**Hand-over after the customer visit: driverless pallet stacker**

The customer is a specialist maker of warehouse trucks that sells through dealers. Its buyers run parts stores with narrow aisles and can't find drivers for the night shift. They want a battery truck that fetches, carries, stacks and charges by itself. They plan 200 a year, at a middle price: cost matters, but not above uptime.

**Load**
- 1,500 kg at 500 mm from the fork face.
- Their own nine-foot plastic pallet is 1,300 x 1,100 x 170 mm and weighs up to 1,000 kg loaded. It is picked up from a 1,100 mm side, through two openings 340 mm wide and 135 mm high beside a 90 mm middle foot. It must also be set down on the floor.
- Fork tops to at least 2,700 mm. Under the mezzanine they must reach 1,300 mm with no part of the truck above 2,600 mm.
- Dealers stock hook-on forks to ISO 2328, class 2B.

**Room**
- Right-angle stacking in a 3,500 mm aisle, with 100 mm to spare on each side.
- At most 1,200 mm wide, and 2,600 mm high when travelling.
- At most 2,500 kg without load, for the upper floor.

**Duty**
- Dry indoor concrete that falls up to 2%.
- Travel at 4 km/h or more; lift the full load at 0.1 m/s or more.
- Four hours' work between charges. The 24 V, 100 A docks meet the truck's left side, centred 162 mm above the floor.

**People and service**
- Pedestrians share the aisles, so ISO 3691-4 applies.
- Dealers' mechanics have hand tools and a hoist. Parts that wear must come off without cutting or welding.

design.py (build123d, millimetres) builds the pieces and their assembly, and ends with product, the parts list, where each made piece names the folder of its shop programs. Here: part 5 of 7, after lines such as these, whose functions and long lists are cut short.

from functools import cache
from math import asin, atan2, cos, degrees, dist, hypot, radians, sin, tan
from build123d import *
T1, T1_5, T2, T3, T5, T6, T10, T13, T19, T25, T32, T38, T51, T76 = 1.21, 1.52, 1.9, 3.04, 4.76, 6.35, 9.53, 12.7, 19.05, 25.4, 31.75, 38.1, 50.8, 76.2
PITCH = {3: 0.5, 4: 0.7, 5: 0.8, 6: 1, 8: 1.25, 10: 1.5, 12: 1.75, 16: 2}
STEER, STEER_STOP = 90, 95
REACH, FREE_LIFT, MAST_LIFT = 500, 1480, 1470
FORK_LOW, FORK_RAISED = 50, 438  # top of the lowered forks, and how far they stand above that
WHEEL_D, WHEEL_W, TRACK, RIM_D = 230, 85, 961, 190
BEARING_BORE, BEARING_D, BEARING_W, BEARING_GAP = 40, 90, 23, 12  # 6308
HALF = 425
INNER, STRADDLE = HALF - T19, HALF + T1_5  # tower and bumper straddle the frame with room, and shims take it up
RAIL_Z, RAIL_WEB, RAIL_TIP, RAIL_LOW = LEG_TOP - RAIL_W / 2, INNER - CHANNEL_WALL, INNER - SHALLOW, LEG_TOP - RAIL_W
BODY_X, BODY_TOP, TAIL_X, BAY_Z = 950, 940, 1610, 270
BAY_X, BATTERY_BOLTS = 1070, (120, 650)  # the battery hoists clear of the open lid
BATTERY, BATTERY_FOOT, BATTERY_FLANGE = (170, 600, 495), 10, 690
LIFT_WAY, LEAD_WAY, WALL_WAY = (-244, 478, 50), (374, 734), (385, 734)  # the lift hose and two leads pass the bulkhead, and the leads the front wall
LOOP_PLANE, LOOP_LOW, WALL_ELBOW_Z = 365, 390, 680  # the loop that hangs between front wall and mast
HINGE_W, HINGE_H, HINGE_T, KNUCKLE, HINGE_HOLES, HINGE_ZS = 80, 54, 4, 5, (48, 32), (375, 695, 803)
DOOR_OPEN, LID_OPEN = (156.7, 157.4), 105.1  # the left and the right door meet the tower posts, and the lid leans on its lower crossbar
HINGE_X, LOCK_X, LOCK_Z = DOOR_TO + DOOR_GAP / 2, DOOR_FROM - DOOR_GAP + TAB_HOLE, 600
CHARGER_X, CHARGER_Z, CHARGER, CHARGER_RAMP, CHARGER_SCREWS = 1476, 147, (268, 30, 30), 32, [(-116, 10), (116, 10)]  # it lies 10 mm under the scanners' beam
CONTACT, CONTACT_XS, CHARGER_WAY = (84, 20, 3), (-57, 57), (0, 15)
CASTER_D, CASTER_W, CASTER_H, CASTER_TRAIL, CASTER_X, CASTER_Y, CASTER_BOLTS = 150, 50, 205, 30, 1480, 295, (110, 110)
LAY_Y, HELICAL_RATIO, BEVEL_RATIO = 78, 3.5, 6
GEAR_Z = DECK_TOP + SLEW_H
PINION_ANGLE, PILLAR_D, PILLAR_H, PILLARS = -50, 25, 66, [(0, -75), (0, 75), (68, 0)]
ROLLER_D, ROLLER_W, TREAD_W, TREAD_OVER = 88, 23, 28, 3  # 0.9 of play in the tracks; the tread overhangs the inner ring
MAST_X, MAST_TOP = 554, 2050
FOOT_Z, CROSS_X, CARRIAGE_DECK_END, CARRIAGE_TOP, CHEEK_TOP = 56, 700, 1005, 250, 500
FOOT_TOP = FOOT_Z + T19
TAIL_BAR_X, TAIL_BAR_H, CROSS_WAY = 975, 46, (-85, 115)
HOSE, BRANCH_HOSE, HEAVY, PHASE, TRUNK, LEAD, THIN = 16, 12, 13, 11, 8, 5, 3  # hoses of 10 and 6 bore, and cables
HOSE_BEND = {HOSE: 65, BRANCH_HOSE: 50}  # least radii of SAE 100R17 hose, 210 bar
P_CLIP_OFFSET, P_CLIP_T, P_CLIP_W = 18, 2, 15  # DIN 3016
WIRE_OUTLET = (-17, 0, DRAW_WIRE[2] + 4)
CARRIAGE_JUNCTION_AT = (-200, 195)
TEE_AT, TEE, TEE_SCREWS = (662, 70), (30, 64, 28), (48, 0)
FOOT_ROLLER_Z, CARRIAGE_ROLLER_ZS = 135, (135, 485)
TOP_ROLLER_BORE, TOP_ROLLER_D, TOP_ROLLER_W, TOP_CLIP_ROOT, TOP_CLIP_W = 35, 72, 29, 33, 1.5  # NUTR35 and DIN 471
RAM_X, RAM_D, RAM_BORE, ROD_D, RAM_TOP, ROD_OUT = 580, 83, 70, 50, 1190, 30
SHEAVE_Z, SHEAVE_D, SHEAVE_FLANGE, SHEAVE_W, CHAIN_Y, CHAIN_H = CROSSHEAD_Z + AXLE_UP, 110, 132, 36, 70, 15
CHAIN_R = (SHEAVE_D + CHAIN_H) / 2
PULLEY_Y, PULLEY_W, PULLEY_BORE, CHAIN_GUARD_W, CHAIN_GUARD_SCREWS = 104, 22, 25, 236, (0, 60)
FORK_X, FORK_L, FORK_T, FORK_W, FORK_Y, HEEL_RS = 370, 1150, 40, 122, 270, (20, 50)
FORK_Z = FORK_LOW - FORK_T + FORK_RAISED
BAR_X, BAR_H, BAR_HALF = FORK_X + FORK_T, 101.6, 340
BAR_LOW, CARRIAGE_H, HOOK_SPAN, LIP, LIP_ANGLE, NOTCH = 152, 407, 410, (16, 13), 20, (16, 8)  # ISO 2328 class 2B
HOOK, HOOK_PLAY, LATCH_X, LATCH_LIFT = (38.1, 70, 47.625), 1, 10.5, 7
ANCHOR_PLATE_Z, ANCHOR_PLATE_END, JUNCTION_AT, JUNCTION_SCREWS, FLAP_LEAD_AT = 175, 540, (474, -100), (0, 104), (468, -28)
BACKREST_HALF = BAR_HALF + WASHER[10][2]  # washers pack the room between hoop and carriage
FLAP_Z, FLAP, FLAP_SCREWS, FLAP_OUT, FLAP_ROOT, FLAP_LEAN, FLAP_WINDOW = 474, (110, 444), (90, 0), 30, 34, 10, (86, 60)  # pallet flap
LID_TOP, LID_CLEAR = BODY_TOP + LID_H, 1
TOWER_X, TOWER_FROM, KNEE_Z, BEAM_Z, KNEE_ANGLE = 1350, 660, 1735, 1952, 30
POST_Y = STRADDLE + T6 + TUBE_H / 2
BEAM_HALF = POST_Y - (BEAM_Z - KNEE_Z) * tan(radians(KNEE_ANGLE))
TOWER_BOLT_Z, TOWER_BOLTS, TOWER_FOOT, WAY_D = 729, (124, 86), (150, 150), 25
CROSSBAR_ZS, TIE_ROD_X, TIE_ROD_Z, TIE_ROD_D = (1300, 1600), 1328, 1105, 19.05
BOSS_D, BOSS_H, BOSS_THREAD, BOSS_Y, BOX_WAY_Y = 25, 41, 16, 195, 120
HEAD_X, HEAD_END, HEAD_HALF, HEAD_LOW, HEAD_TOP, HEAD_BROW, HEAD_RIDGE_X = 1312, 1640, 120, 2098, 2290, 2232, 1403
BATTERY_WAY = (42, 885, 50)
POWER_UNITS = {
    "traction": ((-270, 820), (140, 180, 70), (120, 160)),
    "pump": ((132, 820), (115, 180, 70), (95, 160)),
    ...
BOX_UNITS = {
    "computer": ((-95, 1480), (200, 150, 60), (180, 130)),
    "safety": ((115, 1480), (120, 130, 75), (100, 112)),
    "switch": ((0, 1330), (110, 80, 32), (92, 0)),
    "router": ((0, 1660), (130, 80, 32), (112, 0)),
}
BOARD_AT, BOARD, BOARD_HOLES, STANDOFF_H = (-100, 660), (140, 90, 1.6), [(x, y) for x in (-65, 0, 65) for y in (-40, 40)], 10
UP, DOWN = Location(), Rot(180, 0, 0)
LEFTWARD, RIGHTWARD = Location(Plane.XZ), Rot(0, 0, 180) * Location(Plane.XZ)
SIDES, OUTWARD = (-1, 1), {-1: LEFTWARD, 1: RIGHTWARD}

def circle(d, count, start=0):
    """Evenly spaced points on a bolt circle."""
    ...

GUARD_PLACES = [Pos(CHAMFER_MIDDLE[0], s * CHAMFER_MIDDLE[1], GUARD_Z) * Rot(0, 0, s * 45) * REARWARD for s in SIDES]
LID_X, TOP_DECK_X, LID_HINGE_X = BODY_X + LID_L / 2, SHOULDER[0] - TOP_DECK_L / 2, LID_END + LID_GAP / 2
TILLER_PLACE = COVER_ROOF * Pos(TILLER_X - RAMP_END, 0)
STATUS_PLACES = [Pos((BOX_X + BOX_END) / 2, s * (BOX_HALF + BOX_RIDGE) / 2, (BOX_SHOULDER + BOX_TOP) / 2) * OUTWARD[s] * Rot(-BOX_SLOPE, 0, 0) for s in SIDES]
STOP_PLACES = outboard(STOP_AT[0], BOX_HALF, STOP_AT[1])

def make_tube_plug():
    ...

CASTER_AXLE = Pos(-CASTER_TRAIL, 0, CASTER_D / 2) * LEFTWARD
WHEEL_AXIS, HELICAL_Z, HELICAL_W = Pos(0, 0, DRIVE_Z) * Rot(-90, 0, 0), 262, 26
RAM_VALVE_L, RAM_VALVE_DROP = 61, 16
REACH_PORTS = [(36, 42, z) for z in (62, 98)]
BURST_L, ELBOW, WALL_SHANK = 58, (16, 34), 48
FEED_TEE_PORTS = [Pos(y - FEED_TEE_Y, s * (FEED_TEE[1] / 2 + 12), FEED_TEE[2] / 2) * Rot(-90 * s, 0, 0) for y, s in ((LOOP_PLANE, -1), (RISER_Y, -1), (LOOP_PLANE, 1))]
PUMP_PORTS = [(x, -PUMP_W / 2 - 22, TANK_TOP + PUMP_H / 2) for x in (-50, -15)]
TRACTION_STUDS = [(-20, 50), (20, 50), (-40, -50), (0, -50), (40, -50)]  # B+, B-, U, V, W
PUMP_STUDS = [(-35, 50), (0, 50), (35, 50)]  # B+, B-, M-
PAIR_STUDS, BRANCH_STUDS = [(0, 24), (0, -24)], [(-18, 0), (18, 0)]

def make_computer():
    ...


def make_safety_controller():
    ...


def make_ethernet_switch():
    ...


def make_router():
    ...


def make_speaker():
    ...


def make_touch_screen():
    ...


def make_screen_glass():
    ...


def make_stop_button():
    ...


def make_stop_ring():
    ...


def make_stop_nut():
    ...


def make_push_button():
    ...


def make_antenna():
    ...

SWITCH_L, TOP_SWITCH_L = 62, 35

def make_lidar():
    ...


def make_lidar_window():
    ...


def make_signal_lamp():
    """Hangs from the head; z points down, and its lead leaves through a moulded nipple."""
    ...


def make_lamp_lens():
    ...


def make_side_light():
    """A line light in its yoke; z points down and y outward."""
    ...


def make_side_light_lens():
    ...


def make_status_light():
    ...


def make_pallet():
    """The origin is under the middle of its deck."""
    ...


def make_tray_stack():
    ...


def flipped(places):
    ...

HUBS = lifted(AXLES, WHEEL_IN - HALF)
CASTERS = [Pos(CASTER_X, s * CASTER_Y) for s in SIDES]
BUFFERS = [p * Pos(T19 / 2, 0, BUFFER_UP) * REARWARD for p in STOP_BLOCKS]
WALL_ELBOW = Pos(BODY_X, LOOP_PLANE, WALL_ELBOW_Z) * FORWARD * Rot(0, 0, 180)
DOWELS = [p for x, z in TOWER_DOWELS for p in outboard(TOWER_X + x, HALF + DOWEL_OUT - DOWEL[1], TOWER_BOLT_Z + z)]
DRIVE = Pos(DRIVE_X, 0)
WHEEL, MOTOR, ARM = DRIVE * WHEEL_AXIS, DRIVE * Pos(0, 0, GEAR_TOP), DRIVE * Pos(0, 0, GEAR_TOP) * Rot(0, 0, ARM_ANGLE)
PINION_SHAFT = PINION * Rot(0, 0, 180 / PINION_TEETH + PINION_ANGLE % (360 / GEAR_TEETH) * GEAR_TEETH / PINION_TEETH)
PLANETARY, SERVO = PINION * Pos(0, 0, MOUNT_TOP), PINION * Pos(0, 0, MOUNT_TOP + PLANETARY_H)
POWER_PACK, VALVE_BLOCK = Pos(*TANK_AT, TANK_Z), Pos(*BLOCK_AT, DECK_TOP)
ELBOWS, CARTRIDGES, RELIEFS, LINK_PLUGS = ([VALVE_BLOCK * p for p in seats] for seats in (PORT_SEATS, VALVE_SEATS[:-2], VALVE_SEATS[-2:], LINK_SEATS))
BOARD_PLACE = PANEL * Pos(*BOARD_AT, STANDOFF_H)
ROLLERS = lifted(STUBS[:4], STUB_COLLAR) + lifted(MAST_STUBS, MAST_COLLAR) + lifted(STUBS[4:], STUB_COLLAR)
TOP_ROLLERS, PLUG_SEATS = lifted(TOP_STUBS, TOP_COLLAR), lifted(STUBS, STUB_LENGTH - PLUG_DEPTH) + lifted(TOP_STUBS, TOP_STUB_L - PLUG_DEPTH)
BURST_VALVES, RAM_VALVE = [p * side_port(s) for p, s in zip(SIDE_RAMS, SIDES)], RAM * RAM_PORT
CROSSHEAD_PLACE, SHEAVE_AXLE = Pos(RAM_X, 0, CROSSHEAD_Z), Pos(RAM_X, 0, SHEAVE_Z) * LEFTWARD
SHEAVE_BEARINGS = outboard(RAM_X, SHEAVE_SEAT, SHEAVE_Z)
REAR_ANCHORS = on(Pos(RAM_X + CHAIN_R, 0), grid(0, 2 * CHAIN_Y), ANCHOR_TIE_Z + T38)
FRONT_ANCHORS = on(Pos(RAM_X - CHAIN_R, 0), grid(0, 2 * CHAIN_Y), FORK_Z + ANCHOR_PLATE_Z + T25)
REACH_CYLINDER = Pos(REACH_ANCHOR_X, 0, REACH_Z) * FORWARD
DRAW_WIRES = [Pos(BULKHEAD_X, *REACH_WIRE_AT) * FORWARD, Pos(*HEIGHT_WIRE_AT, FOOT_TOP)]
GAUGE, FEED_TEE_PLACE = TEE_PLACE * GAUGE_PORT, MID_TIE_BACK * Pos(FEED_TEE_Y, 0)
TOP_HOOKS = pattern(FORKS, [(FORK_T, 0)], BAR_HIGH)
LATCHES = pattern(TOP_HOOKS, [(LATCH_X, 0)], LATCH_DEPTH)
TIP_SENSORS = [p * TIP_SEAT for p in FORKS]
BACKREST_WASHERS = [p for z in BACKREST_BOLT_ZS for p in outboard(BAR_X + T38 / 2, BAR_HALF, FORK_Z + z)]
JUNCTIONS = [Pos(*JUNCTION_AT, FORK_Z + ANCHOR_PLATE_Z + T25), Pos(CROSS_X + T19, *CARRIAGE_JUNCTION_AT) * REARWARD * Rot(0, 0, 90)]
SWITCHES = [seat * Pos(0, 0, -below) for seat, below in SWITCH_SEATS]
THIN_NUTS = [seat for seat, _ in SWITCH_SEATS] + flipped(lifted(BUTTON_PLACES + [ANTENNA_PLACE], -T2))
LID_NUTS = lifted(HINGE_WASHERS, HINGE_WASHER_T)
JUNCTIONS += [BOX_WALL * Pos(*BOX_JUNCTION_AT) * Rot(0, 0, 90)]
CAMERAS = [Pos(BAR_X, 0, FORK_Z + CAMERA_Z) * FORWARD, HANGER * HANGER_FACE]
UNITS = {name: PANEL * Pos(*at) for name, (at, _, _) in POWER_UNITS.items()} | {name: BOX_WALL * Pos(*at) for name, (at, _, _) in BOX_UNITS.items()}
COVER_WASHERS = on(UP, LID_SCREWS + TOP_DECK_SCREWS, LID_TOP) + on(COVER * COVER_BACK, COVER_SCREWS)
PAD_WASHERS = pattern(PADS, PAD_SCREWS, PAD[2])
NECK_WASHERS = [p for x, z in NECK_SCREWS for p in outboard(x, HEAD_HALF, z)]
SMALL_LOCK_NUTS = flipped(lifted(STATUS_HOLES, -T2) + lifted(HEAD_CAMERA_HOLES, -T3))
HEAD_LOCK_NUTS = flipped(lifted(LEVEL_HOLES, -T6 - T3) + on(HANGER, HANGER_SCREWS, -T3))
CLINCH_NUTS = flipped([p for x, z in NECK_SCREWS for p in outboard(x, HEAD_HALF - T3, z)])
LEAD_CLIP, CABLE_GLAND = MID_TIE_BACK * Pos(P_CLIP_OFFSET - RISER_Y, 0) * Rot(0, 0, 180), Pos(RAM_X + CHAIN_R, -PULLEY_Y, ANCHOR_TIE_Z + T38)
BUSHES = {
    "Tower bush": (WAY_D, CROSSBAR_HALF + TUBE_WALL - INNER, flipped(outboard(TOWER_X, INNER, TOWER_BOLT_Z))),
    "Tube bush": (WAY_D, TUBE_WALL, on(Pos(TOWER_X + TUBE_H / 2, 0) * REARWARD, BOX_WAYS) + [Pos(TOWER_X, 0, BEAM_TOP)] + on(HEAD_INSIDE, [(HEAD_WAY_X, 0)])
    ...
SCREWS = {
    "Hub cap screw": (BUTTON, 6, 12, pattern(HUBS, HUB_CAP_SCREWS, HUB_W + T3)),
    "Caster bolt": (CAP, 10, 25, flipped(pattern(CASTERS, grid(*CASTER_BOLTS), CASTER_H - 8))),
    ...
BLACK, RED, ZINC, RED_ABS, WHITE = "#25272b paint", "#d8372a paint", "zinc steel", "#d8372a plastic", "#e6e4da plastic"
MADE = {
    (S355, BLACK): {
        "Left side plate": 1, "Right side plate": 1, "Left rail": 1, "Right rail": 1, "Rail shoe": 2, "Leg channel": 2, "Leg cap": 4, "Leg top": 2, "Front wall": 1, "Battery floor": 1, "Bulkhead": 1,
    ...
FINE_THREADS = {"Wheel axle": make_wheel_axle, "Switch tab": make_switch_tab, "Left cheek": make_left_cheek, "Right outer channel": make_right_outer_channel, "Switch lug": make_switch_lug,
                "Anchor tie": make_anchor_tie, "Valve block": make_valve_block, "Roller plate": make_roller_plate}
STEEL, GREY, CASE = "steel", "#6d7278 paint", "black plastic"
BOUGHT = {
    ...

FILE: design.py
    "ribbed tube plug 76 x 38": {"Tube plug": (2, make_tube_plug, "LDPE", CASE, 18)},
    "fanless navigation computer 24 V 45 W": {"Computer": (1, make_computer, "aluminium", "aluminium", 1800)},
    "safety controller 24 V, two channels, PL d": {"Safety controller": (1, make_safety_controller, "PC", "yellow plastic", 550)},
    "Ethernet switch 24 V, 8 ports": {"Ethernet switch": (1, make_ethernet_switch, "aluminium", CASE, 300)},
    "5G and Wi-Fi router 24 V": {"Router": (1, make_router, "aluminium", CASE, 320)},
    "voice alarm speaker 24 V 10 W": {"Speaker": (1, make_speaker, "ABS", CASE, 250)},
    "touch screen 15 inch 24 V 15 W": {"Touch screen": (1, make_touch_screen, "aluminium", BLACK, 2300), "Screen glass": (1, make_screen_glass, "glass", "#c3c9cf plastic", 300)},
    "emergency stop button 22 mm, 2 NC, 24 V": {"Emergency stop button": (2, make_stop_button, "PA6", "#c4281c plastic", 60)},
    "emergency stop legend ring 60 mm": {"Stop ring": (2, make_stop_ring, "PC", "#e0b020 plastic", 4)},
    "ring nut M22x1.5": {"Stop button nut": (2, make_stop_nut, "PA6", CASE, 2)},
    "push button M12x1 24 V": {"Push button": (2, make_push_button, "stainless steel", "stainless steel", 12)},
    "puck antenna 5G and Wi-Fi, M12x1": {"Antenna": (1, make_antenna, "ABS", CASE, 45)},
    "LED status light 24 V 5 W": {"Status light": (2, make_status_light, "PC", "#2a22e8 plastic", 150)},
    "3D lidar 24 V 8 W, 360 degrees": {"Lidar": (1, make_lidar, "aluminium", "aluminium", 350), "Lidar window": (1, make_lidar_window, "PC", "#b02a30 plastic", 450)},
    "LED signal lamp 24 V 3 W": {"Signal lamp": (1, make_signal_lamp, "PC", CASE, 110), "Lamp lens": (1, make_lamp_lens, "PC", "#3ee0a0 plastic", 60)},
    "LED line light 24 V 9 W": {"Side light": (2, make_side_light, "aluminium", BLACK, 380), "Side light lens": (2, make_side_light_lens, "PC", "#3a4cf0 plastic", 20)},
    "nine-foot plastic pallet 1300 x 1100": {"Pallet": (1, make_pallet, "HDPE", "#1f8a4c plastic", 14000)},
    "stack of 20 parts trays": {"Tray stack": (2, make_tray_stack, "PP", "#77797c plastic", 30000)},
}
for name, (d, wall, places) in BUSHES.items():
    BOUGHT.setdefault(f"snap-in grommet for a {d} hole in a {wall:.0f} wall", {})[name] = (len(places), None, "TPE", "black rubber", round(d * (wall + 6) / 350, 1))
STANDARD = {"Thin nut": (len(THIN_NUTS), "ISO4035 M12x1"), "Back-up nut": (2, "ISO4035 M10"), "Anchor lock nut": (4, "ISO4035 M16"), "Anchor nut": (4, "ISO4032 M16"), "Lid hinge nut": (len(LID_NUTS), "ISO7040 M5"),
        "Small lock nut": (len(SMALL_LOCK_NUTS), "ISO10511 M4"), "Head lock nut": (len(HEAD_LOCK_NUTS), "ISO7040 M5"), "Clinch nut": (len(CLINCH_NUTS), "CLINCH M6"),
        "Backrest washer": (len(BACKREST_WASHERS), "ISO7089 M10"), "Neck washer": (len(NECK_WASHERS), "ISO7089 M6"), "Tower dowel": (len(DOWELS), "ISO2338 8x24")}

COUNT = {name: n for pieces in MADE.values() for name, n in pieces.items()} | {name: row[0] for pieces in (*BOUGHT.values(), STANDARD) for name, row in pieces.items()}
COUNT |= {name: len(row[-1]) for name, row in SCREWS.items()}

# Screws get medium thread lock; those that touch ABS or PC, which it cracks, have a nylon patch, and those in a lock nut need neither
PATCHED = ("Lid screw", "Cover screw", "Tiller cap screw", "Speaker screw", "Lamp screw", "Box unit screw", "Power unit screw")
IN_LOCK_NUTS = ("Lid hinge screw", "Status light screw", "Levelling screw", "Hanger screw", "Head camera screw")
LOCKING = dict.fromkeys(PATCHED, ", nylon patch") | dict.fromkeys(IN_LOCK_NUTS, "")
BRIGHT = ("Hub cap screw", "Bumper bolt", "Guard screw", "Guard set screw", "Charger screw", "Backrest bolt", "Door hinge screw", "Door screw", "Tower bolt", "Neck screw")


def pieces():
    table = {name: {"folder": name.lower().replace(" ", "_"), "material": material, "finish": finish} for (material, finish), names in MADE.items() for name in names}
    for unit, parts in BOUGHT.items():
        for name, (_, make, material, finish, grams) in parts.items():
            table[name] = {"bought": unit, "material": material, "finish": finish, "grams": grams}
            if make and hasattr(make(), "threads"):
                table[name]["threads"] = make().threads
    table |= {name: {"bought": f"{standard} M{d}x{length}" + LOCKING.get(name, ", thread lock")} for name, (standard, d, length, _) in SCREWS.items()}
    table |= {name: {"bought": size} for name, (_, size) in STANDARD.items()}
    for name, make in FINE_THREADS.items():
        table[name]["threads"] = make().threads
    for name in BRIGHT:
        table[name]["finish"] = ZINC
    for name in ("Pallet", "Tray stack"):
        table[name]["prop"] = True
    for name in ("Large circlip", "Top circlip", "Small circlip"):
        table[name]["flexible"] = True
    return table


def each(*names):
    """Copies: all of a piece by its name, some by (name, number, ...), or one by its own name."""
    rows = [(name, *range(1, COUNT[name] + 1)) if name in COUNT else name for name in names]
    return [copy for row in rows for copy in ([row] if isinstance(row, str) else [f"{row[0]}-{n}" for n in row[1:]])]


def xyz(v):
    return [round(c, 3) + 0 for c in (v.position if isinstance(v, Location) else v)]


def way(place):
    """Where a place's z points."""
    return xyz(place.z_axis.direction)


def hinge(name, parent, place, **more):
    return {"name": name, "type": "hinge", "on": parent, "moves": name, "at": xyz(place), "axis": way(place), **more}


def slide(name, parent, body, at, axis, low, high):
    return {"name": name, "type": "slide", "on": parent, "moves": body, "at": xyz(at), "axis": axis, "range": [low, high]}


def join(how, first, *others):
    """Joins one copy to each of the others."""
    return [[first, other, how] for other in each(*others)]


def pairs(how, firsts, seconds):
    return [[a, b, how] for a, b in zip(each(firsts), each(seconds))]


def put(side, travel, *names):
    """A step for each name: its copies come from that side."""
    return [{"put": each(name), "from": list(side), "travel": travel} for name in names]


def unit(side, travel, *names):
    """The parts of a bought unit go in together."""
    return [{"put": each(*names), "from": list(side), "travel": travel}]


def inward(travel, *names):
    """Pairs of copies, the odd ones from the left and the even ones from the right."""
    return [{"put": each(name)[k::2], "from": [0, s, 0], "travel": travel} for name in names for k, s in enumerate(SIDES)]


def along(places, travel, name, *numbers):
    """Copies that each come along the z of their place."""
    sides = {}
    for n in numbers or range(1, len(places) + 1):
        sides.setdefault(tuple(way(places[n - 1])), []).append(f"{name}-{n}")
    return [{"put": copies, "from": list(side), "travel": travel} for side, copies in sides.items()]


def fasten(name, *numbers):
    return along(SCREWS[name][3], SCREWS[name][2] + 10, name, *numbers)


def group(name, first, *steps):
    """A sub-assembly that is built aside on its first piece or unit."""
    return [{"group": name, "steps": [{"put": each(*first) if isinstance(first, list) else each(first)}, *[step for some in steps for step in some]]}]


FRONT, REAR, LEFT, RIGHT, ABOVE, BELOW = (-1, 0, 0), (1, 0, 0), (0, -1, 0), (0, 1, 0), (0, 0, 1), (0, 0, -1)
HANDS = [(1, "left", LEFT, RIGHT), (2, "right", RIGHT, LEFT)]
ROLLER_SETS = {"reach carriage": (1, 2, 3, 4), "inner mast": (5, 6), "fork carriage": (7, 8, 9, 10)}


def roller_seats(body):
    return [(name, *ROLLER_SETS[body]) for name in ("Roller inner ring", "Large circlip")]


def rollers(body):
    """Rollers and circlips onto the stubs of a body."""
    numbers = ROLLER_SETS[body]
    steps = [step for k, _, side, _ in HANDS for step in unit(side, 40, ("Roller inner ring", *numbers[k - 1::2]), ("Roller", *numbers[k - 1::2]))]
    return steps + inward(15, ("Large circlip", *numbers))


BODIES = {
    "chassis": [],
    "steering": each("Slewing inner ring", "Gearbox case", "Ring gear", "Gear bolt", "Traction stator", "Motor bolt", "Brake magnet", "Brake screw", "Motor encoder", "Encoder screw", "Stop arm", "Arm screw"),
    "drive wheel": each("Gearbox output", "Drive rim", "Drive tyre", "Wheel bolt"),
    "lay shaft": each("Gearbox lay shaft"),
    "traction rotor": each("Traction rotor", "Gearbox input", "Brake disc"),
    "pinion": each("Planetary output", "Steering pinion", "Pinion key", "End washer", "Pinion screw"),
    "steering rotor": each("Steering rotor", "Planetary input"),
    "reach carriage": each(
        "Left cheek", "Right cheek", "Mast foot", "Cross plate", "Tail bar", "Carriage deck", "Left outer channel", "Right outer channel", "Outer top tie", "Outer mid tie", ("Clevis lug", 3, 4),
        ("Roller stub", 1, 2, 3, 4), *roller_seats("reach carriage"), ("Thrust plug", 1, 2, 3, 4, 9, 10), ("Plug shim", 1, 2, 3, 4, 9, 10),
        "Top block", "Top stub", "Top roller inner ring", "Top circlip", "Top block screw", "Back-up screw", "Back-up nut", "Height cam", "Reach rod", "Clevis pin-2", "Small circlip-2", "Draw wire encoder-2", ("Draw wire screw", 3, 4), "Hose tee", "Tee screw",
        "Junction box-2", ("Junction screw", 3, 4), "Left mast cylinder", "Right mast cylinder", "Cylinder foot screw", "Gland screw", "Burst valve", "Reach switch", "Top switch", ("Thin nut", 3, 4, 5),
        "Lead clip", "Mast clip screw", "Carriage bush", "Feed tee", "Feed tee screw", "Pressure sensor"),
    "inner mast": each(
        "Inner channel", "Mast rib", "Mast cap", "Inner top tie", "Anchor tie", "Ram tie", "Mast stub", *roller_seats("inner mast"), "Pad shim", "Side pad", "Pad washer", "Pad screw", "Mast cylinder rod", "Rod bush", "Rod screw",
        "Ram barrel", "Ram screw", "Ram valve", "Ram tie bush", "Cable gland", ("Chain anchor", 1, 2), ("Anchor lock nut", 1, 2), ("Anchor nut", 1, 2)),
    "crosshead": each("Ram rod", "Crosshead", "Crosshead set screw", "Sheave axle", ("Bearing inner ring", 5, 6), ("Large circlip", 11, 12), "Small circlip-3", "Chain guard", "Chain guard screw"),
    "cable pulley": each("Cable pulley"),
    "fork carriage": each(
        "Upper bar", "Lower bar", "Carriage post", "Roller plate", "Anchor plate", "Switch lug", ("Roller stub", 5, 6, 7, 8), *roller_seats("fork carriage"), ("Thrust plug", 5, 6, 7, 8), ("Plug shim", 5, 6, 7, 8),
        ("Chain anchor", 3, 4), ("Anchor lock nut", 3, 4), ("Anchor nut", 3, 4), "Backrest hoop", "Backrest rail", "Backrest slat", "Backrest bolt", "Backrest washer", "Flap spacer", "Pallet flap",
        "Flap screw", "Flap switch", "Height switch", ("Thin nut", 6, 7), "Junction box-1", ("Junction screw", 1, 2), "Depth camera-1", "Camera screw",
        "Pallet", "Tray stack"),  # the load only rests on the forks; it is taken off before they are set or fully lowered
}
JOINTS = [
    hinge("steering", "chassis", DRIVE * Pos(0, 0, GEAR_Z), range=[-STEER, STEER]),
    hinge("drive wheel", "steering", WHEEL),
    hinge("lay shaft", "steering", DRIVE * Pos(0, LAY_Y, HELICAL_Z)),
    hinge("traction rotor", "steering", MOTOR),
    hinge("pinion", "chassis", PLANETARY),
    hinge("steering rotor", "chassis", SERVO),
    slide("reach", "chassis", "reach carriage", (MAST_X, 0, RAIL_Z), FRONT, 0, REACH),
    slide("mast lift", "reach carriage", "inner mast", (MAST_X, 0, FOOT_ROLLER_Z), ABOVE, 0, MAST_LIFT),
    slide("fork lift", "inner mast", "fork carriage", (MAST_X, 0, CARRIAGE_ROLLER_ZS[0] + FORK_RAISED), ABOVE, -FORK_RAISED, FREE_LIFT - FORK_RAISED)
    | {"after": {"reach": REACH}},  # a pallet is set down ahead of the legs
    slide("ram", "inner mast", "crosshead", (RAM_X, 0, RAM_TOP), ABOVE, -FORK_RAISED / 2, (FREE_LIFT - FORK_RAISED) / 2),
    hinge("cable pulley", "crosshead", SHEAVE_AXLE * Pos(0, 0, PULLEY_Y)),
]

FORK_RANGE = (FORK_Y + FORK_W / 2 - BACKREST_HALF, FORK_Y - (FORK_W + FLAP_SCREWS[0] + PILLAR_D) / 2)  # along the greased upper bar
for n, hand, _, middle in HANDS:
    BODIES[f"{hand} fork"] = each(("Fork", n), ("Fork latch", n), ("Tip sensor", n), ("Tip sensor screw", 2 * n - 1, 2 * n))
    BODIES[f"{hand} latch"] = each(("Latch pin", n))
    JOINTS += [slide(f"{hand} fork", "fork carriage", f"{hand} fork", TOP_HOOKS[n - 1], middle, *FORK_RANGE) | {"after": {f"{hand} latch": LATCH_LIFT}, "holds_by": [f"Latch pin-{n}", "Upper bar-1"]},
               slide(f"{hand} latch", f"{hand} fork", f"{hand} latch", LATCHES[n - 1], ABOVE, 0, LATCH_LIFT) | {"holds_by": "hand"}]  # its own spring returns it
    BODIES[f"{hand} load wheel"] = each(("Wheel hub", n), ("Load tyre", n), ("Hub cap", n), ("Bearing outer ring", n, n + 2), ("Hub cap screw", 3 * n - 2, 3 * n - 1, 3 * n))
    # A caster's spring is set to 0.5 kN, so the drive tyre keeps 4.8 kN with the rated load reached out: 2.9 kN of grip. It has no joint here
    BODIES[f"{hand} caster"], BODIES[f"{hand} caster wheel"] = each(("Caster fork", n)), each(("Caster wheel", n))
    BODIES[f"{hand} sheave"], BODIES[f"{hand} top roller"] = each(("Chain sheave", n), ("Bearing outer ring", n + 4)), each(("Top roller", n))
    JOINTS += [hinge(f"{hand} load wheel", "chassis", HUBS[n - 1] * Pos(0, 0, WHEEL_W / 2)), hinge(f"{hand} caster", "chassis", CASTERS[n - 1] * Pos(0, 0, CASTER_H - 15)),
               hinge(f"{hand} caster wheel", f"{hand} caster", CASTERS[n - 1] * CASTER_AXLE), hinge(f"{hand} sheave", "crosshead", SHEAVE_BEARINGS[n - 1] * Pos(0, 0, BEARING_W / 2)),
               hinge(f"{hand} top roller", "reach carriage", TOP_ROLLERS[n - 1] * Pos(0, 0, TOP_ROLLER_W / 2))]


def unscrews(body, name, number):
    """A screw that holds a door or lid shut; gives the joint's value at which it is out."""
    _, d, length, places = SCREWS[name]
    BODIES[body], out = [f"{name}-{number}"], 360 * length / PITCH[d]
    JOINTS.append(hinge(body, "chassis", places[number - 1], type="screw", pitch=PITCH[d], range=[0, out], comes_out=True))
    return {body: out}


def leaf_side(name, *hinges):
    """Of the four fasteners of each of these hinges, the two on its door leaf."""
    return (name, *[4 * n - k for n in hinges for k in (3, 2)])


for (n, hand, _, _), side, opening in zip(HANDS, SIDES, DOOR_OPEN):
    hinges = (3 * n - 2, 3 * n - 1, 3 * n)
    BODIES[f"{hand} door"] = each(("Side door", n), ("Hinge door leaf", *hinges), leaf_side("Door hinge screw", *hinges), *["Nameplate"] * (side < 0))
    JOINTS.append(hinge(f"{hand} door", "chassis", Pos(HINGE_X, side * (HALF + KNUCKLE), LOCK_Z) * (UP if side < 0 else DOWN), range=[0, opening], holds_by="hand", after=unscrews(f"{hand} door screw", "Door screw", n)))
BODIES["lid"] = each("Battery lid", ("Hinge door leaf", 7, 8), ("Lid spacer", 1, 2), ("Cover washer", 1, 2), *[leaf_side(name, 1, 2) for name in ("Lid hinge screw", "Hinge washer", "Lid hinge nut")])
JOINTS.append(hinge("lid", "chassis", Pos(LID_HINGE_X, 0, LID_TOP + KNUCKLE) * RIGHTWARD, range=[0, LID_OPEN], holds_by="hand",
                    after=unscrews("left lid screw", "Lid screw", 1) | unscrews("right lid screw", "Lid screw", 2)))
for body, numbers in ROLLER_SETS.items():
    for n in numbers:
        BODIES[f"roller {n}"] = each(("Roller", n))
        JOINTS.append(hinge(f"roller {n}", body, ROLLERS[n - 1] * Pos(0, 0, ROLLER_W / 2)))

# All welds are MIG, made before paint: fillets, but dressed flush on the bumper lugs' inner faces, and the battery floor meets the bulkhead in a fillet from below
# Gauge bars between the rails' webs set the chassis in its jig; the slewing ring's seat is cut after welding
JOINS = [
    *join("weld", "Bulkhead-1", "Battery floor", "Drive plate", ("Clevis lug", 1, 2), ("Screw tab", 7, 8)), *join("weld", "Front wall-1", "Battery floor"),
    *join("weld", "Bumper plate-1", "Bumper lug"), *join("glue", "Bumper plate-1", "Contact edge"), *join("glue", "Side door-1", "Nameplate"),
    *pairs("press", "Wheel hub", "Load tyre"), *join("press", "Drive rim-1", "Drive tyre"), *pairs("press", "Chain sheave", ("Bearing outer ring", 5, 6)),
    *join("weld", "Mast foot-1", "Left cheek", "Right cheek", "Cross plate", "Left outer channel", "Right outer channel", ("Clevis lug", 3, 4)),
    *pairs("press", "Roller stub", "Thrust plug"), *pairs("press", "Top stub", ("Thrust plug", 9, 10)), *pairs("weld", "Top block", "Top stub"),
    *join("weld", "Rail shoe-1", "Switch target"), *join("weld", "Right outer channel-1", "Height cam"),
    *join("weld", "Lower bar-1", "Carriage post", "Roller plate", "Anchor plate", "Switch lug"), *join("weld", "Upper bar-1", "Carriage post", "Roller plate"), *join("weld", "Anchor plate-1", "Roller plate"),
    *join("weld", "Backrest hoop-1", "Backrest rail", "Backrest slat"), *join("weld", "Backrest rail-1", "Backrest slat"),
    *join("weld", "Tower beam-1", "Tower knee", "Neck"), *join("weld", "Tower crossbar-1", ("Box boss", 1, 2)), *join("weld", "Tower crossbar-2", ("Box boss", 3, 4)), *pairs("press", "Tower post", "Tube plug"),
    *join("weld", "Box hood-1", "Box front", "Box floor", ("Screw tab", 9, 10, 11, 12)), *join("weld", "Head wrap-1", "Head side"),
    *join("snap", "Tower crossbar-1", ("Tube bush", 1, 2)), *join("snap", "Tower crossbar-2", ("Tube bush", 3, 4)), *join("snap", "Tower beam-1", "Tube bush-5"),
    *join("snap", "Box front-1", "Box bush"), *join("snap", "Head floor-1", "Tube bush-6", "Lead bush"), *pairs("snap", "Scanner guard", "Scanner bush"), *pairs("snap", "Tower post", "Tower bush"),
    *join("snap", "Tower post-1", ("Tube bush", 7, 9)), *join("snap", "Tower post-2", ("Tube bush", 8, 10)),
    *join("snap", "Bulkhead-1", "Battery way bush", "Lift way bush", "Lead way bush"), *join("snap", "Front wall-1", "Wall bush"),
    *join("snap", "Drive plate-1", "Hose way bush"), *join("snap", "Cross plate-1", "Carriage bush"), *join("snap", "Ram tie-1", "Ram tie bush"),
    *join("glue", "Battery lid-1", ("Lid spacer", 1, 2)), *join("glue", "Top deck-1", ("Lid spacer", 3, 4, 5, 6)),
    *[[stack, "Pallet-1", "rests"] for stack in each("Tray stack")],
]
for n, hand, _, _ in HANDS:
    Hand = hand.title()
    JOINS += join("weld", f"{Hand} side plate-1", f"{Hand} rail", ("Rail shoe", n), ("Leg channel", n), ("Leg top", n), ("Wheel axle", n), ("Caster plate", n), ("Screw tab", n, n + 2, n + 4), "Bulkhead", "Front wall", "Battery floor", "Drive plate")
    JOINS += join("weld", f"{Hand} rail-1", ("Rail shoe", n)) + join("press", f"Head side-{n}", ("Clinch nut", n, n + 2))
    JOINS += join("press", f"Wheel hub-{n}", ("Bearing outer ring", n, n + 2)) + join("press", f"{Hand} side plate-1", ("Tower dowel", n, n + 2))
    JOINS += join("weld", f"Leg channel-{n}", ("Leg cap", n, n + 2), ("Leg top", n))
    JOINS += join("weld", f"{Hand} cheek-1", f"{Hand} outer channel", "Cross plate", "Tail bar", "Carriage deck", ("Roller stub", n, n + 2))
    JOINS += join("weld", f"{Hand} outer channel-1", "Outer top tie", "Outer mid tie")
    JOINS += join("weld", f"Inner channel-{n}", ("Mast cap", n), "Inner top tie", "Anchor tie", "Ram tie", ("Mast stub", n), ("Mast rib", n))
    JOINS += join("weld", f"Roller plate-{n}", ("Roller stub", n + 4, n + 6))
    JOINS += join("weld", f"Tower post-{n}", ("Tower foot", n), ("Tower knee", n), "Tower crossbar", "Tie rod")
    JOINS += join("weld", f"Head side-{n}", ("Screw tab", n + 12, n + 14))

ORDER = [
    # Chassis
    *[step for n, hand, out, middle in HANDS for step in group(
        f"{hand} leg", f"{hand.title()} side plate", put(out, 100, ("Wheel axle", n), ("Leg channel", n), ("Leg cap", n, n + 2)),
        put(middle, 60, f"{hand.title()} rail", ("Rail shoe", n), ("Caster plate", n), ("Screw tab", n, n + 2, n + 4)), put(ABOVE, 750, ("Leg top", n)), put(BELOW, 40, *["Switch target"] * (n == 1)))],
    {"put": ["Bulkhead-1"]}, *put(FRONT, 100, ("Clevis lug", 1, 2), "Battery floor", "Front wall"), *put(REAR, 100, "Drive plate"), *put(ABOVE, 50, ("Screw tab", 7, 8)),
    *put(LEFT, 250, "@left leg"), *put(RIGHT, 250, "@right leg"), *inward(30, "Tower dowel"),
    *put(FRONT, 1300, "Wear strip", "Upper wear strip"), *fasten("Strip screw"), *fasten("Upper strip screw"), *put(ABOVE, 650, "Ballast slab"), *fasten("Ballast bolt"),
    *put(REAR, 60, "Lift way bush", "Lead way bush"), *put(FRONT, 60, "Wall bush", "Wall elbow"), *put(REAR, 30, "Wall elbow nut"),
    *put(BELOW, 250, "Counterweight"), *fasten("Weight bolt"),
    *[step for n, hand, out, middle in HANDS for step in (  # tyre and bearings are pressed on the bench, with the hub on the anvil; the whole wheel then slides onto its axle
        *group(f"{hand} wheel", ("Wheel hub", n), put(out, 100, ("Load tyre", n)), unit(middle, 50, ("Bearing inner ring", n), ("Bearing outer ring", n)),
               put(out, 100, ("Bearing spacer", n)), unit(out, 100, ("Bearing inner ring", n + 2), ("Bearing outer ring", n + 2))),
        *put(out, 100, f"@{hand} wheel"), *put(out, 50, ("Locknut", n), ("Hub cap", n)),
        *unit(BELOW, 220, ("Caster top", n), ("Caster fork", n), ("Caster wheel", n)))],
    *fasten("Hub cap screw"), *fasten("Caster bolt"),

    # Drive unit, power panel, motors and hydraulic unit
    *put(ABOVE, 60, "Hose way bush"), *unit(ABOVE, 650, "Slewing outer ring", "Slewing inner ring"), *fasten("Slewing ring bolt"),
    *group("drive wheel", "Drive rim", put(LEFT, 110, "Drive tyre")),
    *group("gearbox", ["Gearbox case", "Gearbox input", "Gearbox lay shaft", "Gearbox output"], put(LEFT, 200, "@drive wheel"), fasten("Wheel bolt")),
    *group("ring gear", "Ring gear", put(ABOVE, 30, "Stop arm"), fasten("Arm screw")),
    *put(BELOW, 420, "@gearbox"), *put(ABOVE, 600, "@ring gear"), *fasten("Gear bolt"),
    *put(ABOVE, 100, "Stop post", "Switch tab"), *fasten("Pillar bolt", 4, 5), *along(SWITCHES, 70, "Limit switch", 1, 2), *along(THIN_NUTS, 70, "Thin nut", 1, 2),
    *group("power panel", "Power panel", put(REAR, 90, "Traction controller", "Pump controller", "Main contactor", "Safety relays", "Main fuse", "Steering fuse", "Control fuse", "Steering drive", "Converter"), fasten("Power unit screw"),
           put(REAR, 90, "Standoff", "Valve board"), fasten("Board screw")),
    *put(REAR, 450, "@power panel"), *fasten("Panel bolt"), *put(REAR, 60, "Battery way bush"),
    *unit(ABOVE, 620, "Traction stator", "Traction rotor"), *fasten("Motor bolt"), *unit(ABOVE, 320, "Brake magnet", "Brake disc"), *fasten("Brake screw"),
    *put(ABOVE, 260, "Motor encoder"), *fasten("Encoder screw"),
    *group("steering gear", "Steering mount", unit(ABOVE, 70, "Planetary case", "Planetary input", "Planetary output"), fasten("Planetary screw"),
           put(xyz(PINION_SHAFT.x_axis.direction), 30, "Pinion key"), put(BELOW, 40, "Steering pinion", "End washer"), fasten("Pinion screw"),
           unit(ABOVE, 50, "Steering stator", "Steering rotor"), fasten("Servo screw")),
    *put(ABOVE, 100, "Steering pillar", "@steering gear"), *fasten("Pillar bolt", 1, 2, 3),
    *put(ABOVE, 40, "Rubber mount"), *group("power pack", "Pump and tank", put(ABOVE, 30, "Pump motor"), fasten("Pump motor bolt")),
    *put(REAR, 450, "@power pack"), *fasten("Tank screw"),
    *group("valve block", "Valve block", along(ELBOWS, 30, "Hose elbow"), put(LEFT, 20, "Link plug"), put(ABOVE, 60, "Bore side relief", "Rod side relief", "Cartridge valve")),
    *put(ABOVE, 150, "@valve block"), *fasten("Valve block bolt"),

    # Fork carriage, inner mast and reach carriage
    *group("fork carriage", "Lower bar", put(ABOVE, 50, "Carriage post", "Upper bar"), put(REAR, 100, "Anchor plate", "Roller plate"), put(BELOW, 30, "Switch lug"), inward(40, ("Roller stub", 5, 6, 7, 8)),
           rollers("fork carriage"), inward(20, ("Plug shim", 5, 6, 7, 8), ("Thrust plug", 5, 6, 7, 8)), put(ABOVE, 40, "Junction box-1"), fasten("Junction screw", 1, 2),
           put(LEFT, 40, "Flap switch", "Height switch"), along(THIN_NUTS, 60, "Thin nut", 6, 7), put(FRONT, 100, "Depth camera-1"), fasten("Camera screw"), put(FRONT, 100, "Flap spacer", "Pallet flap"), fasten("Flap screw")),
    *[step for n in (1, 2, 3, 4) for step in group(f"anchor {n}", ("Chain anchor", n), put(BELOW, 80, ("Anchor lock nut", n)))],
    *[step for n, hand, out, _ in HANDS for step in group(f"{hand} sheave", ("Chain sheave", n), unit(out, 40, ("Bearing inner ring", n + 4), ("Bearing outer ring", n + 4)))],
    *group("crosshead", "Crosshead", put(LEFT, 160, "Sheave axle"), fasten("Crosshead set screw", 2), put(LEFT, 80, "@left sheave"), put(RIGHT, 80, "@right sheave"), inward(50, ("Large circlip", 11, 12)),
           put(LEFT, 40, "Cable pulley", "Small circlip-3"), put(ABOVE, 50, "Chain guard"), fasten("Chain guard screw")),
    *[step for n, hand, _, middle in HANDS for step in group(
        f"{hand} top guide", ("Top block", n), put(middle, 40, ("Top stub", n)), unit(middle, 40, ("Top roller inner ring", n), ("Top roller", n)),
        put(middle, 20, ("Top circlip", n), ("Plug shim", n + 8), ("Thrust plug", n + 8)))],
    *group("inner mast", "Ram tie", put(FRONT, 150, "Inner channel"), put(REAR, 150, "Anchor tie", "Inner top tie"), put(ABOVE, 40, "Mast cap"), inward(40, "Mast stub", "Mast rib"),
           put(ABOVE, 70, "Ram tie bush", "Cable gland"), inward(45, "Pad shim", "Side pad"), along(PAD_WASHERS, 20, "Pad washer"), fasten("Pad screw"), rollers("inner mast"),
           unit(ABOVE, 1800, "Ram barrel", "Ram rod"), fasten("Ram screw"), along([RAM_VALVE], 30, "Ram valve"),
           put(ABOVE, 700, "@crosshead"), fasten("Crosshead set screw", 1), put(BELOW, 1100, "@fork carriage"), put(ABOVE, 80, "@anchor 1", "@anchor 2", "@anchor 3", "@anchor 4"), put(BELOW, 40, "Anchor nut"),
           put(LEFT, 110, "@left top guide"), put(RIGHT, 110, "@right top guide")),  # strapped under the caps, they go down over the rods with the inner mast
    *group("foot tee", "Hose tee", put(LEFT, 20, "Pressure sensor")),
    *group("mast", "Mast foot", put(ABOVE, 100, ("Clevis lug", 3, 4), "Cross plate", "Left outer channel", "Right outer channel"), put(LEFT, 50, "Left cheek"), put(RIGHT, 50, "Right cheek"),
           put(ABOVE, 300, "Tail bar", "Carriage deck"), put(REAR, 150, "Outer mid tie", "Outer top tie"), put(FRONT, 40, "Height cam"), inward(40, ("Roller stub", 1, 2, 3, 4)),
           rollers("reach carriage"), inward(20, ("Plug shim", 1, 2, 3, 4), ("Thrust plug", 1, 2, 3, 4)), unit(ABOVE, 2000, "Left mast cylinder", "Mast cylinder rod-1"), unit(ABOVE, 2000, "Right mast cylinder", "Mast cylinder rod-2"),
           fasten("Cylinder foot screw"), fasten("Gland screw"), [{"put": each("Burst valve"), "path": [[52, 0, 0], [0, 0, 450], [400, 0, 0]]}],
           put(RIGHT, 70, "Reach switch"), along(THIN_NUTS, 60, "Thin nut", 3, 4), put(REAR, 40, "Carriage bush", "Lead clip", "Feed tee"), fasten("Mast clip screw"), fasten("Feed tee screw"),
           put(ABOVE, 200, "@foot tee", "Draw wire encoder-2"), fasten("Tee screw"), fasten("Draw wire screw", 3, 4), [{"put": ["Junction box-2"], "path": [[30, 0, 0], [0, 0, -200]]}], fasten("Junction screw", 3, 4),
           put(ABOVE, 2000, "@inner mast"), fasten("Top block screw"), put(ABOVE, 30, "Rod bush"), fasten("Rod screw"), put(REAR, 50, "Back-up screw", "Back-up nut", "Top switch", "Thin nut-5")),
    *[step for n in (1, 2, 3, 4) for step in group(f"stop {n}", ("Stop block", n), along(BUFFERS, 20, "Buffer", n))],
    *put(RIGHT, 80, "@stop 3"), *put(LEFT, 80, "@stop 4"), *fasten("Stop block screw", 5, 6, 7, 8),
    *put(FRONT, 100, "Draw wire encoder-1"), *fasten("Draw wire screw", 1, 2), *unit(FRONT, 400, "Reach barrel", "Reach rod"), *put(LEFT, 100, "Clevis pin-1"), *put(RIGHT, 20, "Small circlip-1"),
    *put(FRONT, 1350, "@mast"), *put(LEFT, 100, "Clevis pin-2"), *put(RIGHT, 20, "Small circlip-2"), *put(RIGHT, 80, "@stop 1"), *put(LEFT, 80, "@stop 2"), *fasten("Stop block screw", 1, 2, 3, 4),

    # Forks, backrest, bumper and battery
    *[step for n, hand, out, _ in HANDS for step in (
        *group(f"{hand} fork", ("Fork", n), along(TIP_SENSORS, 20, "Tip sensor", n), fasten("Tip sensor screw", 2 * n - 1, 2 * n)), *put(out, 280, f"@{hand} fork"))],
    *unit(ABOVE, 60, "Fork latch", "Latch pin"),
    *group("backrest", "Backrest hoop", put(FRONT, 60, "Backrest rail", "Backrest slat")), *put(ABOVE, 300, "@backrest"), *put(REAR, 30, "Backrest washer"), *fasten("Backrest bolt"),
    *group("bumper", "Bumper plate", put(ABOVE, 30, "Bumper lug"), put(REAR, 700, "Contact edge")), *put(REAR, 600, "@bumper"), *fasten("Bumper screw"),
    *put(ABOVE, 90, "Bumper shim"), *fasten("Bumper bolt"),
    *[step for n, hand, _, _ in HANDS for step in (
        *group(f"{hand} scanner", ("Scanner guard", n), put(way(GUARD_PLACES[n - 1]), 30, ("Scanner bush", n)), unit(way(GUARD_PLACES[n - 1]), 100, ("Safety scanner", n), ("Scanner window", n)), fasten("Scanner screw", 2 * n - 1, 2 * n)),
        *put(way(GUARD_PLACES[n - 1]), 200, f"@{hand} scanner"))],
    *fasten("Guard screw"), *fasten("Guard set screw"), *put(LEFT, 100, "Charging block"), *fasten("Charger screw"),
    *unit(ABOVE, 650, "Battery", "Battery plug"), *fasten("Battery bolt"),

    # Doors and lid
    *inward(30, "Side door"), *fasten("Door screw"), *put(LEFT, 20, "Nameplate"),
    *unit(LEFT, 30, ("Hinge frame leaf", 1, 2, 3), ("Hinge door leaf", 1, 2, 3)), *unit(RIGHT, 30, ("Hinge frame leaf", 4, 5, 6), ("Hinge door leaf", 4, 5, 6)), *fasten("Door hinge screw"),
    *group("lid", "Top deck", unit(ABOVE, 30, ("Hinge frame leaf", 7, 8), ("Hinge door leaf", 7, 8)), put(BELOW, 70, "Battery lid"), fasten("Lid hinge screw"), put(BELOW, 70, "Hinge washer", "Lid hinge nut", "Lid spacer")),
    *put(ABOVE, 70, "@lid", ("Cover washer", 1, 2, 3, 4, 5, 6)), *fasten("Lid screw"),

    # Tower, rear cover, control box and sensor head
    *group("tower", "Tower crossbar-1", inward(50, "Tower post"), put(FRONT, 80, "Tower crossbar-2", "Tie rod", "Tower foot"), put(ABOVE, 60, "Tower knee", "Tower beam", "Neck"),
           put(REAR, 60, "Box boss"), [{"put": [f"Tube bush-{n}"], "path": [[0, (-1) ** n * 12, 0], [0, 0, -1000]]} for n in (9, 10, 7, 8)],  # on a setting rod, up the open post
           put(BELOW, 30, "Tube plug"), along(BUSHES["Tube bush"][2], 20, "Tube bush", 1, 2, 3, 4, 5)),
    *put(ABOVE, 400, "@tower"), *put(ABOVE, 160, "Tower shim"), *fasten("Tower bolt"), *along(BUSHES["Tower bush"][2], 40, "Tower bush"),
    *put(REAR, 150, "Cover stay"), *fasten("Stay bolt"),
    *group("rear cover", "Rear cover", put(way(TILLER_PLACE), 60, "Tiller cap"), fasten("Tiller cap screw")), *put(REAR, 350, "@rear cover"), *along(COVER_WASHERS, 20, "Cover washer", 7, 8, 9, 10), *fasten("Cover screw"),
    *group("box", "Box front", put(REAR, 20, "Box bush"), put(REAR, 260, "Box hood", "Box floor"), put(REAR, 30, ("Screw tab", 9, 10, 11, 12)), put(REAR, 260, "Computer", "Safety controller", "Ethernet switch", "Router", "Junction box-3"),
           fasten("Box unit screw"), fasten("Junction screw", 5, 6), put(REAR, 100, "Speaker"), fasten("Speaker screw"), inward(60, "Stop ring", "Emergency stop button"), along(flipped(STOP_PLACES), 50, "Stop button nut"),
           put(LEFT, 30, "Push button"), put(ABOVE, 30, "Antenna"), along(THIN_NUTS, 20, "Thin nut", 8, 9, 10), along(STATUS_PLACES, 20, "Status light"), fasten("Status light screw"),
           along(SMALL_LOCK_NUTS, 15, "Small lock nut", 1, 2, 3, 4)),
    *put(REAR, 100, "@box"), *fasten("Box bolt"),
    *group("box door", "Box door", unit(REAR, 50, "Touch screen", "Screen glass"), fasten("Screen screw")), *put(REAR, 100, "@box door"), *fasten("Box door screw"),
    *group("lidar", "Levelling plate", unit(ABOVE, 30, "Lidar", "Lidar window"), fasten("Lidar screw"), fasten("Levelling set screw")),
    *group("head floor", "Head floor", put(ABOVE, 20, "Tube bush-6", "Lead bush"), unit(BELOW, 30, "Signal lamp", "Lamp lens"), unit(BELOW, 30, "Side light", "Side light lens"), put(BELOW, 30, "Camera hanger"), fasten("Lamp screw"),
           fasten("Side light screw"), fasten("Hanger screw"), put(BELOW, 20, ("Head lock nut", 4, 5)), along(CAMERAS, 40, "Depth camera", 2), fasten("Head camera screw"),
           along(SMALL_LOCK_NUTS, 15, "Small lock nut", 5, 6)),
    *[step for n, hand, _, middle in HANDS for step in group(f"{hand} head side", ("Head side", n), put(middle, 15, ("Clinch nut", n, n + 2)))],
    *group("head", "Head wrap", put(LEFT, 30, "@left head side"), put(RIGHT, 30, "@right head side"), put(BELOW, 30, ("Screw tab", 13, 14, 15, 16)), put(ABOVE, 30, "@lidar"), fasten("Levelling screw"),
           put(BELOW, 20, ("Head lock nut", 1, 2, 3)), put(BELOW, 50, "@head floor"), fasten("Head floor screw")),
    *put(ABOVE, 250, "@head"), *put(ABOVE, 50, "Neck washer"), *fasten("Neck screw"),
    *put(ABOVE, 200, "Pallet"), *put(ABOVE, 100, "Tray stack"),
]

# ---------------------------------------------------------------- Cables, hoses and chains

BLACK_SHEATH, RED_SHEATH, GREY_SHEATH, ORANGE_SHEATH = "black rubber", "red plastic", "grey plastic", "orange plastic"


def run(body, d, *corners):
    """Points and headings along straight runs on one body; cables bend at three diameters, and hoses at their least radius."""
    points = [Vector(xyz(c)) for c in corners]
    ways = [(b - a).normalized() for a, b in zip(points, points[1:])]
    through = [(points[0], ways[0])]
    for corner, a, b in zip(points[1:], ways, ways[1:]):
        back = max(HOSE_BEND.get(d, 3.1 * d) * tan(radians(a.get_angle(b)) / 2), 0.6 * d)
        through += [(corner - a * back, a), (corner + b * back, b)]
    through.append((points[-1], ways[-1]))
    return [[body, xyz(p), xyz(heading)] for k, (p, heading) in enumerate(through) if not k or (p - through[k - 1][0]).length > 1]


def cable(d, finish, *runs):
    """Each run is a body and its corners; between two runs the cable hangs free."""
    return {"d": d, "finish": finish, "through": [point for body, *corners in runs for point in run(body, d, *corners)]}


def fixed(d, finish, *corners):
    return cable(d, finish, ("chassis", *corners))


def port(name, y=0, z=0):
    """A point on the face of a unit."""
    return xyz(UNITS[name] * Pos(y, z, (POWER_UNITS | BOX_UNITS)[name][1][2]))


def jumper(d, finish, start, end, lane, rise=0):
    """From one terminal that faces the rear to another, by way of the plane x = lane."""
    return fixed(d, finish, start, *[(lane, y, z + rise) for _, y, z in (start, end)], end)


def over_sheave(y):
    """Up from the fork carriage, over the crosshead and down behind it."""
    arc = [(RAM_X + x, y, SHEAVE_Z + z) for x, z in circle(2 * CHAIN_R, 8)[4::-1]]
    return [["crosshead", xyz(p), xyz((Vector(p) - Vector(RAM_X, y, SHEAVE_Z)).rotate(Axis.Y, 90).normalized())] for p in arc]


def chain(front, rear):
    ends = [xyz(anchor * Pos(0, 0, 50)) for anchor in (front, rear)]
    return {"d": CHAIN_H, "finish": "blackened steel", "through": [["fork carriage", ends[0], list(ABOVE)], *over_sheave(ends[0][1]), ["inner mast", ends[1], list(BELOW)]]}


def reach_loop(y, x):
    """Hangs from the front wall, down at x, and rises behind the mast; gives the points of its bend."""
    r = (x - LOOP_RISES) / 2
    return [["chassis", xyz((x - r + a, y, LOOP_LOW + r - b)), xyz((-b / r, 0, -a / r))] for a, b in circle(2 * r, 8)[:4]]


def to_mast(dx, y):
    """A lead from the control box down the right post, forward through bulkhead and front wall, and along the reach loop."""
    inward, z = y + LEAD_WAY[0] - WALL_WAY[0], WALL_WAY[1]
    down = reverse(up_tower(1, dx, z - TOWER_BOLT_Z))[:-1]
    return [*down, (TOWER_X + dx, inward, z), (1200, inward, z), (1100, y, z), (BODY_X - 26, y, z), (BODY_X - 26, y, 600)], reach_loop(y, BODY_X - 26)


def up_tower(side, dx, dz=0):
    """Through the side plate, up the post and along the lower crossbar into the control box."""
    x, y, z = TOWER_X + dx, side * (POST_Y + 8), CROSSBAR_ZS[0] + dz
    return [(x, side * (INNER - 30), TOWER_BOLT_Z + dz), (x, y, TOWER_BOLT_Z + dz), (x, y, z), (TOWER_X - 8, side * (BOX_WAY_Y + dx), z), (1530, side * (BOX_WAY_Y + dx), z)]


def to_head(side, dx, dz=0):
    """From the control box along the upper crossbar, up the knee and along the beam into the head."""
    x, y, z = TOWER_X + dx, side * (POST_Y + 6), CROSSBAR_ZS[1] + dz
    return [(1530, side * (BOX_WAY_Y + dx), z), (TOWER_X - 8, side * (BOX_WAY_Y + dx), z), (x, side * 300, z), (x, y, z), (x, y, KNEE_Z), (x, side * BEAM_HALF, BEAM_Z),
            (x, side * 4, BEAM_Z - 6), (x, side * 4, HEAD_LOW + 50)]


def from_box(name, y, z, end):
    """Off a unit's face, and across the control box to a point in line with the end."""
    start = port(name, y, z)
    return [start, (1560, *start[1:]), (1560, *end[1:])]


def reverse(points):
    return points[::-1]


def board_plug(x, y, up=0):
    return xyz(BOARD_PLACE * Pos(x, y, BOARD[2] + up))


B_PLUS, B_MINUS, *PHASES = [port("traction", *stud) for stud in TRACTION_STUDS]
PUMP_PLUS, PUMP_MINUS, PUMP_OUT = [port("pump", *stud) for stud in PUMP_STUDS]
(FUSE_OUT, FUSE_IN), (LINK_FROM, LIVE), (SWITCHED, LINK_TO) = ([port(name, *stud) for stud in PAIR_STUDS] for name in ("fuse", "first contactor", "second contactor"))
PLUG_X, PLUG_Y, PLUG_Z = BAY_X - BATTERY[0] / 2 + 112, BATTERY_WAY[0], BATTERY_WAY[1] - 6
WORK = [xyz(p * Pos(0, ELBOW[1], ELBOW[0])) for p in ELBOWS]
BURST, RAM_OUTLET = [xyz(p * Pos(0, 0, BURST_L)) for p in BURST_VALVES], xyz(RAM_VALVE * Pos(0, -RAM_VALVE_DROP, RAM_VALVE_L))
TAILS = [xyz(p * Pos(0, 0, SWITCH_L)) for p in SWITCHES]
TEE_Z, TEE_TOP, FORK_BOX_Z = FOOT_TOP + TEE[2] / 2, FOOT_TOP + TEE[2] + 12, FORK_Z + ANCHOR_PLATE_Z + T25 + 22
OVER_BAR, CHARGER_LEAD_Z = FORK_Z + BAR_LOW + BAR_H + 18, CHARGER_Z + CHARGER_WAY[1]
FOOT_BOX = (CROSS_X + T19 + 22, *CARRIAGE_JUNCTION_AT)
(STEERING_OUT, STEERING_IN), (CONTROL_IN, CONTROL_OUT) = ([port(name, *stud) for stud in BRANCH_STUDS] for name in ("steering fuse", "control fuse"))
FROM_WALL, TO_FOOT, TO_RAM = [xyz(FEED_TEE_PLACE * p) for p in FEED_TEE_PORTS]
WALL_OUT, LOOP_RISES = xyz(WALL_ELBOW * Pos(0, ELBOW[1], ELBOW[0])), FROM_WALL[0]
FORK_LANE, CARRIAGE_LANE = WALL_WAY[0] + 4.5, WALL_WAY[0] - 4  # the two leads are strapped to the hose
(FORK_DOWN, FORK_LOOP), (CARRIAGE_DOWN, CARRIAGE_LOOP) = to_mast(-5, FORK_LANE), to_mast(5.5, CARRIAGE_LANE)
IN_CLIP = xyz(LEAD_CLIP * Pos(P_CLIP_OFFSET, 0, P_CLIP_T + TRUNK / 2))[:2]
BOX_PLUGS = [xyz(JUNCTIONS[2] * Pos(0, y, 22)) for y in (-25, 5, 30)]

# Rails
#   Traction 24 V: battery, 280 A lasting and 560 A peak, through its plug, the 250 A fuse and two 300 A contactors in series, all in 50 mm2 (280 A).
#     Traction controller (350 A): U, V, W to the motor (120 A rated, 300 A at the peak) in 35 mm2. Its key line precharges all three drives before the contactors close.
#       The motor encoder's second output closes its speed loop and gives the odometry, and a second lead brings the motor's thermistor.
#     Pump controller (250 A): two leads to the pump motor (170 A). The pump runs only at creep speed, so the lasting draw stays under 230 A.
#     Steering drive, behind a 40 A fuse, in 6 mm2: one hybrid lead to the servo (21 A, 39 A at the peak) and its encoder; two leads to the steering switches.
#   Control 24 V: converter, 15 A, fed from the main fuse through a 30 A fuse; one push button switches it on, through the tower trunk.
#     Valve board: one lead for its logic; its coil supply (3 A) comes through the safety relays. Six leads to the coils (0.85 A each, three at a time); CAN to the reach encoder and the controllers.
#       Coil supply, logic supply, coils, encoder and controllers each have a keyed plug that fits no other socket of the board.
#     Tower trunk (8 A): safety controller, and from it computer, Ethernet switch, router, screen, speaker, lamps, lidar and cameras.
#   Safety controller: both stop buttons, the reset button, the contact edge and both scanners on two-channel inputs; the carriage lead brings the reach
#     switches, the top switch, the height encoder and the lift pressure, and the fork lead the height switch, the flap switch and both tip sensors. A safety bus joins it to the safety relays.
#     Reach, height and flap switches have two channels, and each is made in the safe state. The forks count as low only while height switch and encoder agree; if they differ, the truck stops.
#   Safety relays: they read the motor encoder, the steering angle and both contactors' mirror contacts. A stop opens both contactors, takes the torque off
#     traction and steering, breaks the brake's lead (1.3 A), cuts the valves' coil supply and takes the valve board's enable away.
#   Limits: speed and steering angle choose the scanners' fields. Forks first, reached out, pumping or above 500 mm, the truck creeps at 0.3 m/s, and with a load reached out at 0.1.
#     It reaches a load out, or lifts it above 500 mm, only while the lift pressure keeps inside the load chart: 1,500 kg at 500 mm, 1,150 kg on the
#     1,300 pallet, and 600 kg while the flap doesn't show the pallet home. Reached out at full height, each tips at a slope of 10% or more, and the braked wheel holds it on 3.5%.
#   Fork lead (24 V, Ethernet and six signals): a junction box in the control box parts it between Ethernet switch and safety controller.
#   Charging: two 25 mm2 leads and a pilot lead from the contact plate to the battery. Its BMS closes the charge relay while the pilot is made and the computer
#     asks for it; otherwise the contacts are dead. A CAN lead from the battery's plug brings the computer state of charge, temperatures and the warning before a cut-off.
# Hose ends, lugs, plugs, cable ties, and the sleeving in the tower and through bare holes are left out
CABLES = [
    *[chain(front, rear) for front, rear in zip(FRONT_ANCHORS, REAR_ANCHORS)],

    # Draw wires
    {"d": 1, "finish": "steel", "through": [["chassis", xyz(DRAW_WIRES[0] * Pos(*WIRE_OUTLET)), list(FRONT)], ["reach carriage", [TAIL_BAR_X + T19, *xyz(DRAW_WIRES[0] * Pos(*WIRE_OUTLET))[1:]], list(FRONT)]]},
    {"d": 1, "finish": "steel", "through": [["reach carriage", xyz(DRAW_WIRES[1] * Pos(*WIRE_OUTLET)), list(ABOVE)], ["fork carriage", [*xyz(DRAW_WIRES[1] * Pos(*WIRE_OUTLET))[:2], FORK_Z + ANCHOR_PLATE_Z], list(ABOVE)]]},

    # Hoses: return and pressure, reach out and in, lift. The pump's 15.6 l/min loses 0.6 bar a metre in the 10 bore,
    # so the ram (88 bar with the rated load) ends its stroke before the mast cylinders (96 bar) start.
    *[fixed(HOSE, BLACK_SHEATH, (x, y, z), (x, 140, z), (x, 140, level), (lane, 30, level), (lane, -220, level), (*end[:2], level), end)
      for (x, y, z), end, lane, level in zip([xyz(POWER_PACK * Pos(*p)) for p in PUMP_PORTS], WORK[3:], (1352, 1362), (525, 502))],
    *[fixed(BRANCH_HOSE, BLACK_SHEATH, start, (*start[:2], level), (start[0] - 60, -192, level), (x, -207, level), (x, -207, z), (1220, y, z), (end[0], y, end[2]), end)
      for start, end, level, x, y, z in zip(WORK[1:3], [xyz(REACH_CYLINDER * Pos(*p)) for p in REACH_PORTS], (463, 478), (1335, 1322), (-185, -205), (190, 208))],

    fixed(HOSE, BLACK_SHEATH, WORK[0], (*WORK[0][:2], LIFT_WAY[1]), (1214, WORK[0][1], LIFT_WAY[1]), (1214, LOOP_PLANE, WALL_ELBOW_Z), WALL_ELBOW * Pos(0, 0, -WALL_SHANK)),
    {"d": HOSE, "finish": BLACK_SHEATH, "through": [
        ["chassis", WALL_OUT, list(BELOW)], *reach_loop(LOOP_PLANE, WALL_OUT[0]), *run("reach carriage", HOSE, (*FROM_WALL[:2], 760), FROM_WALL)]},
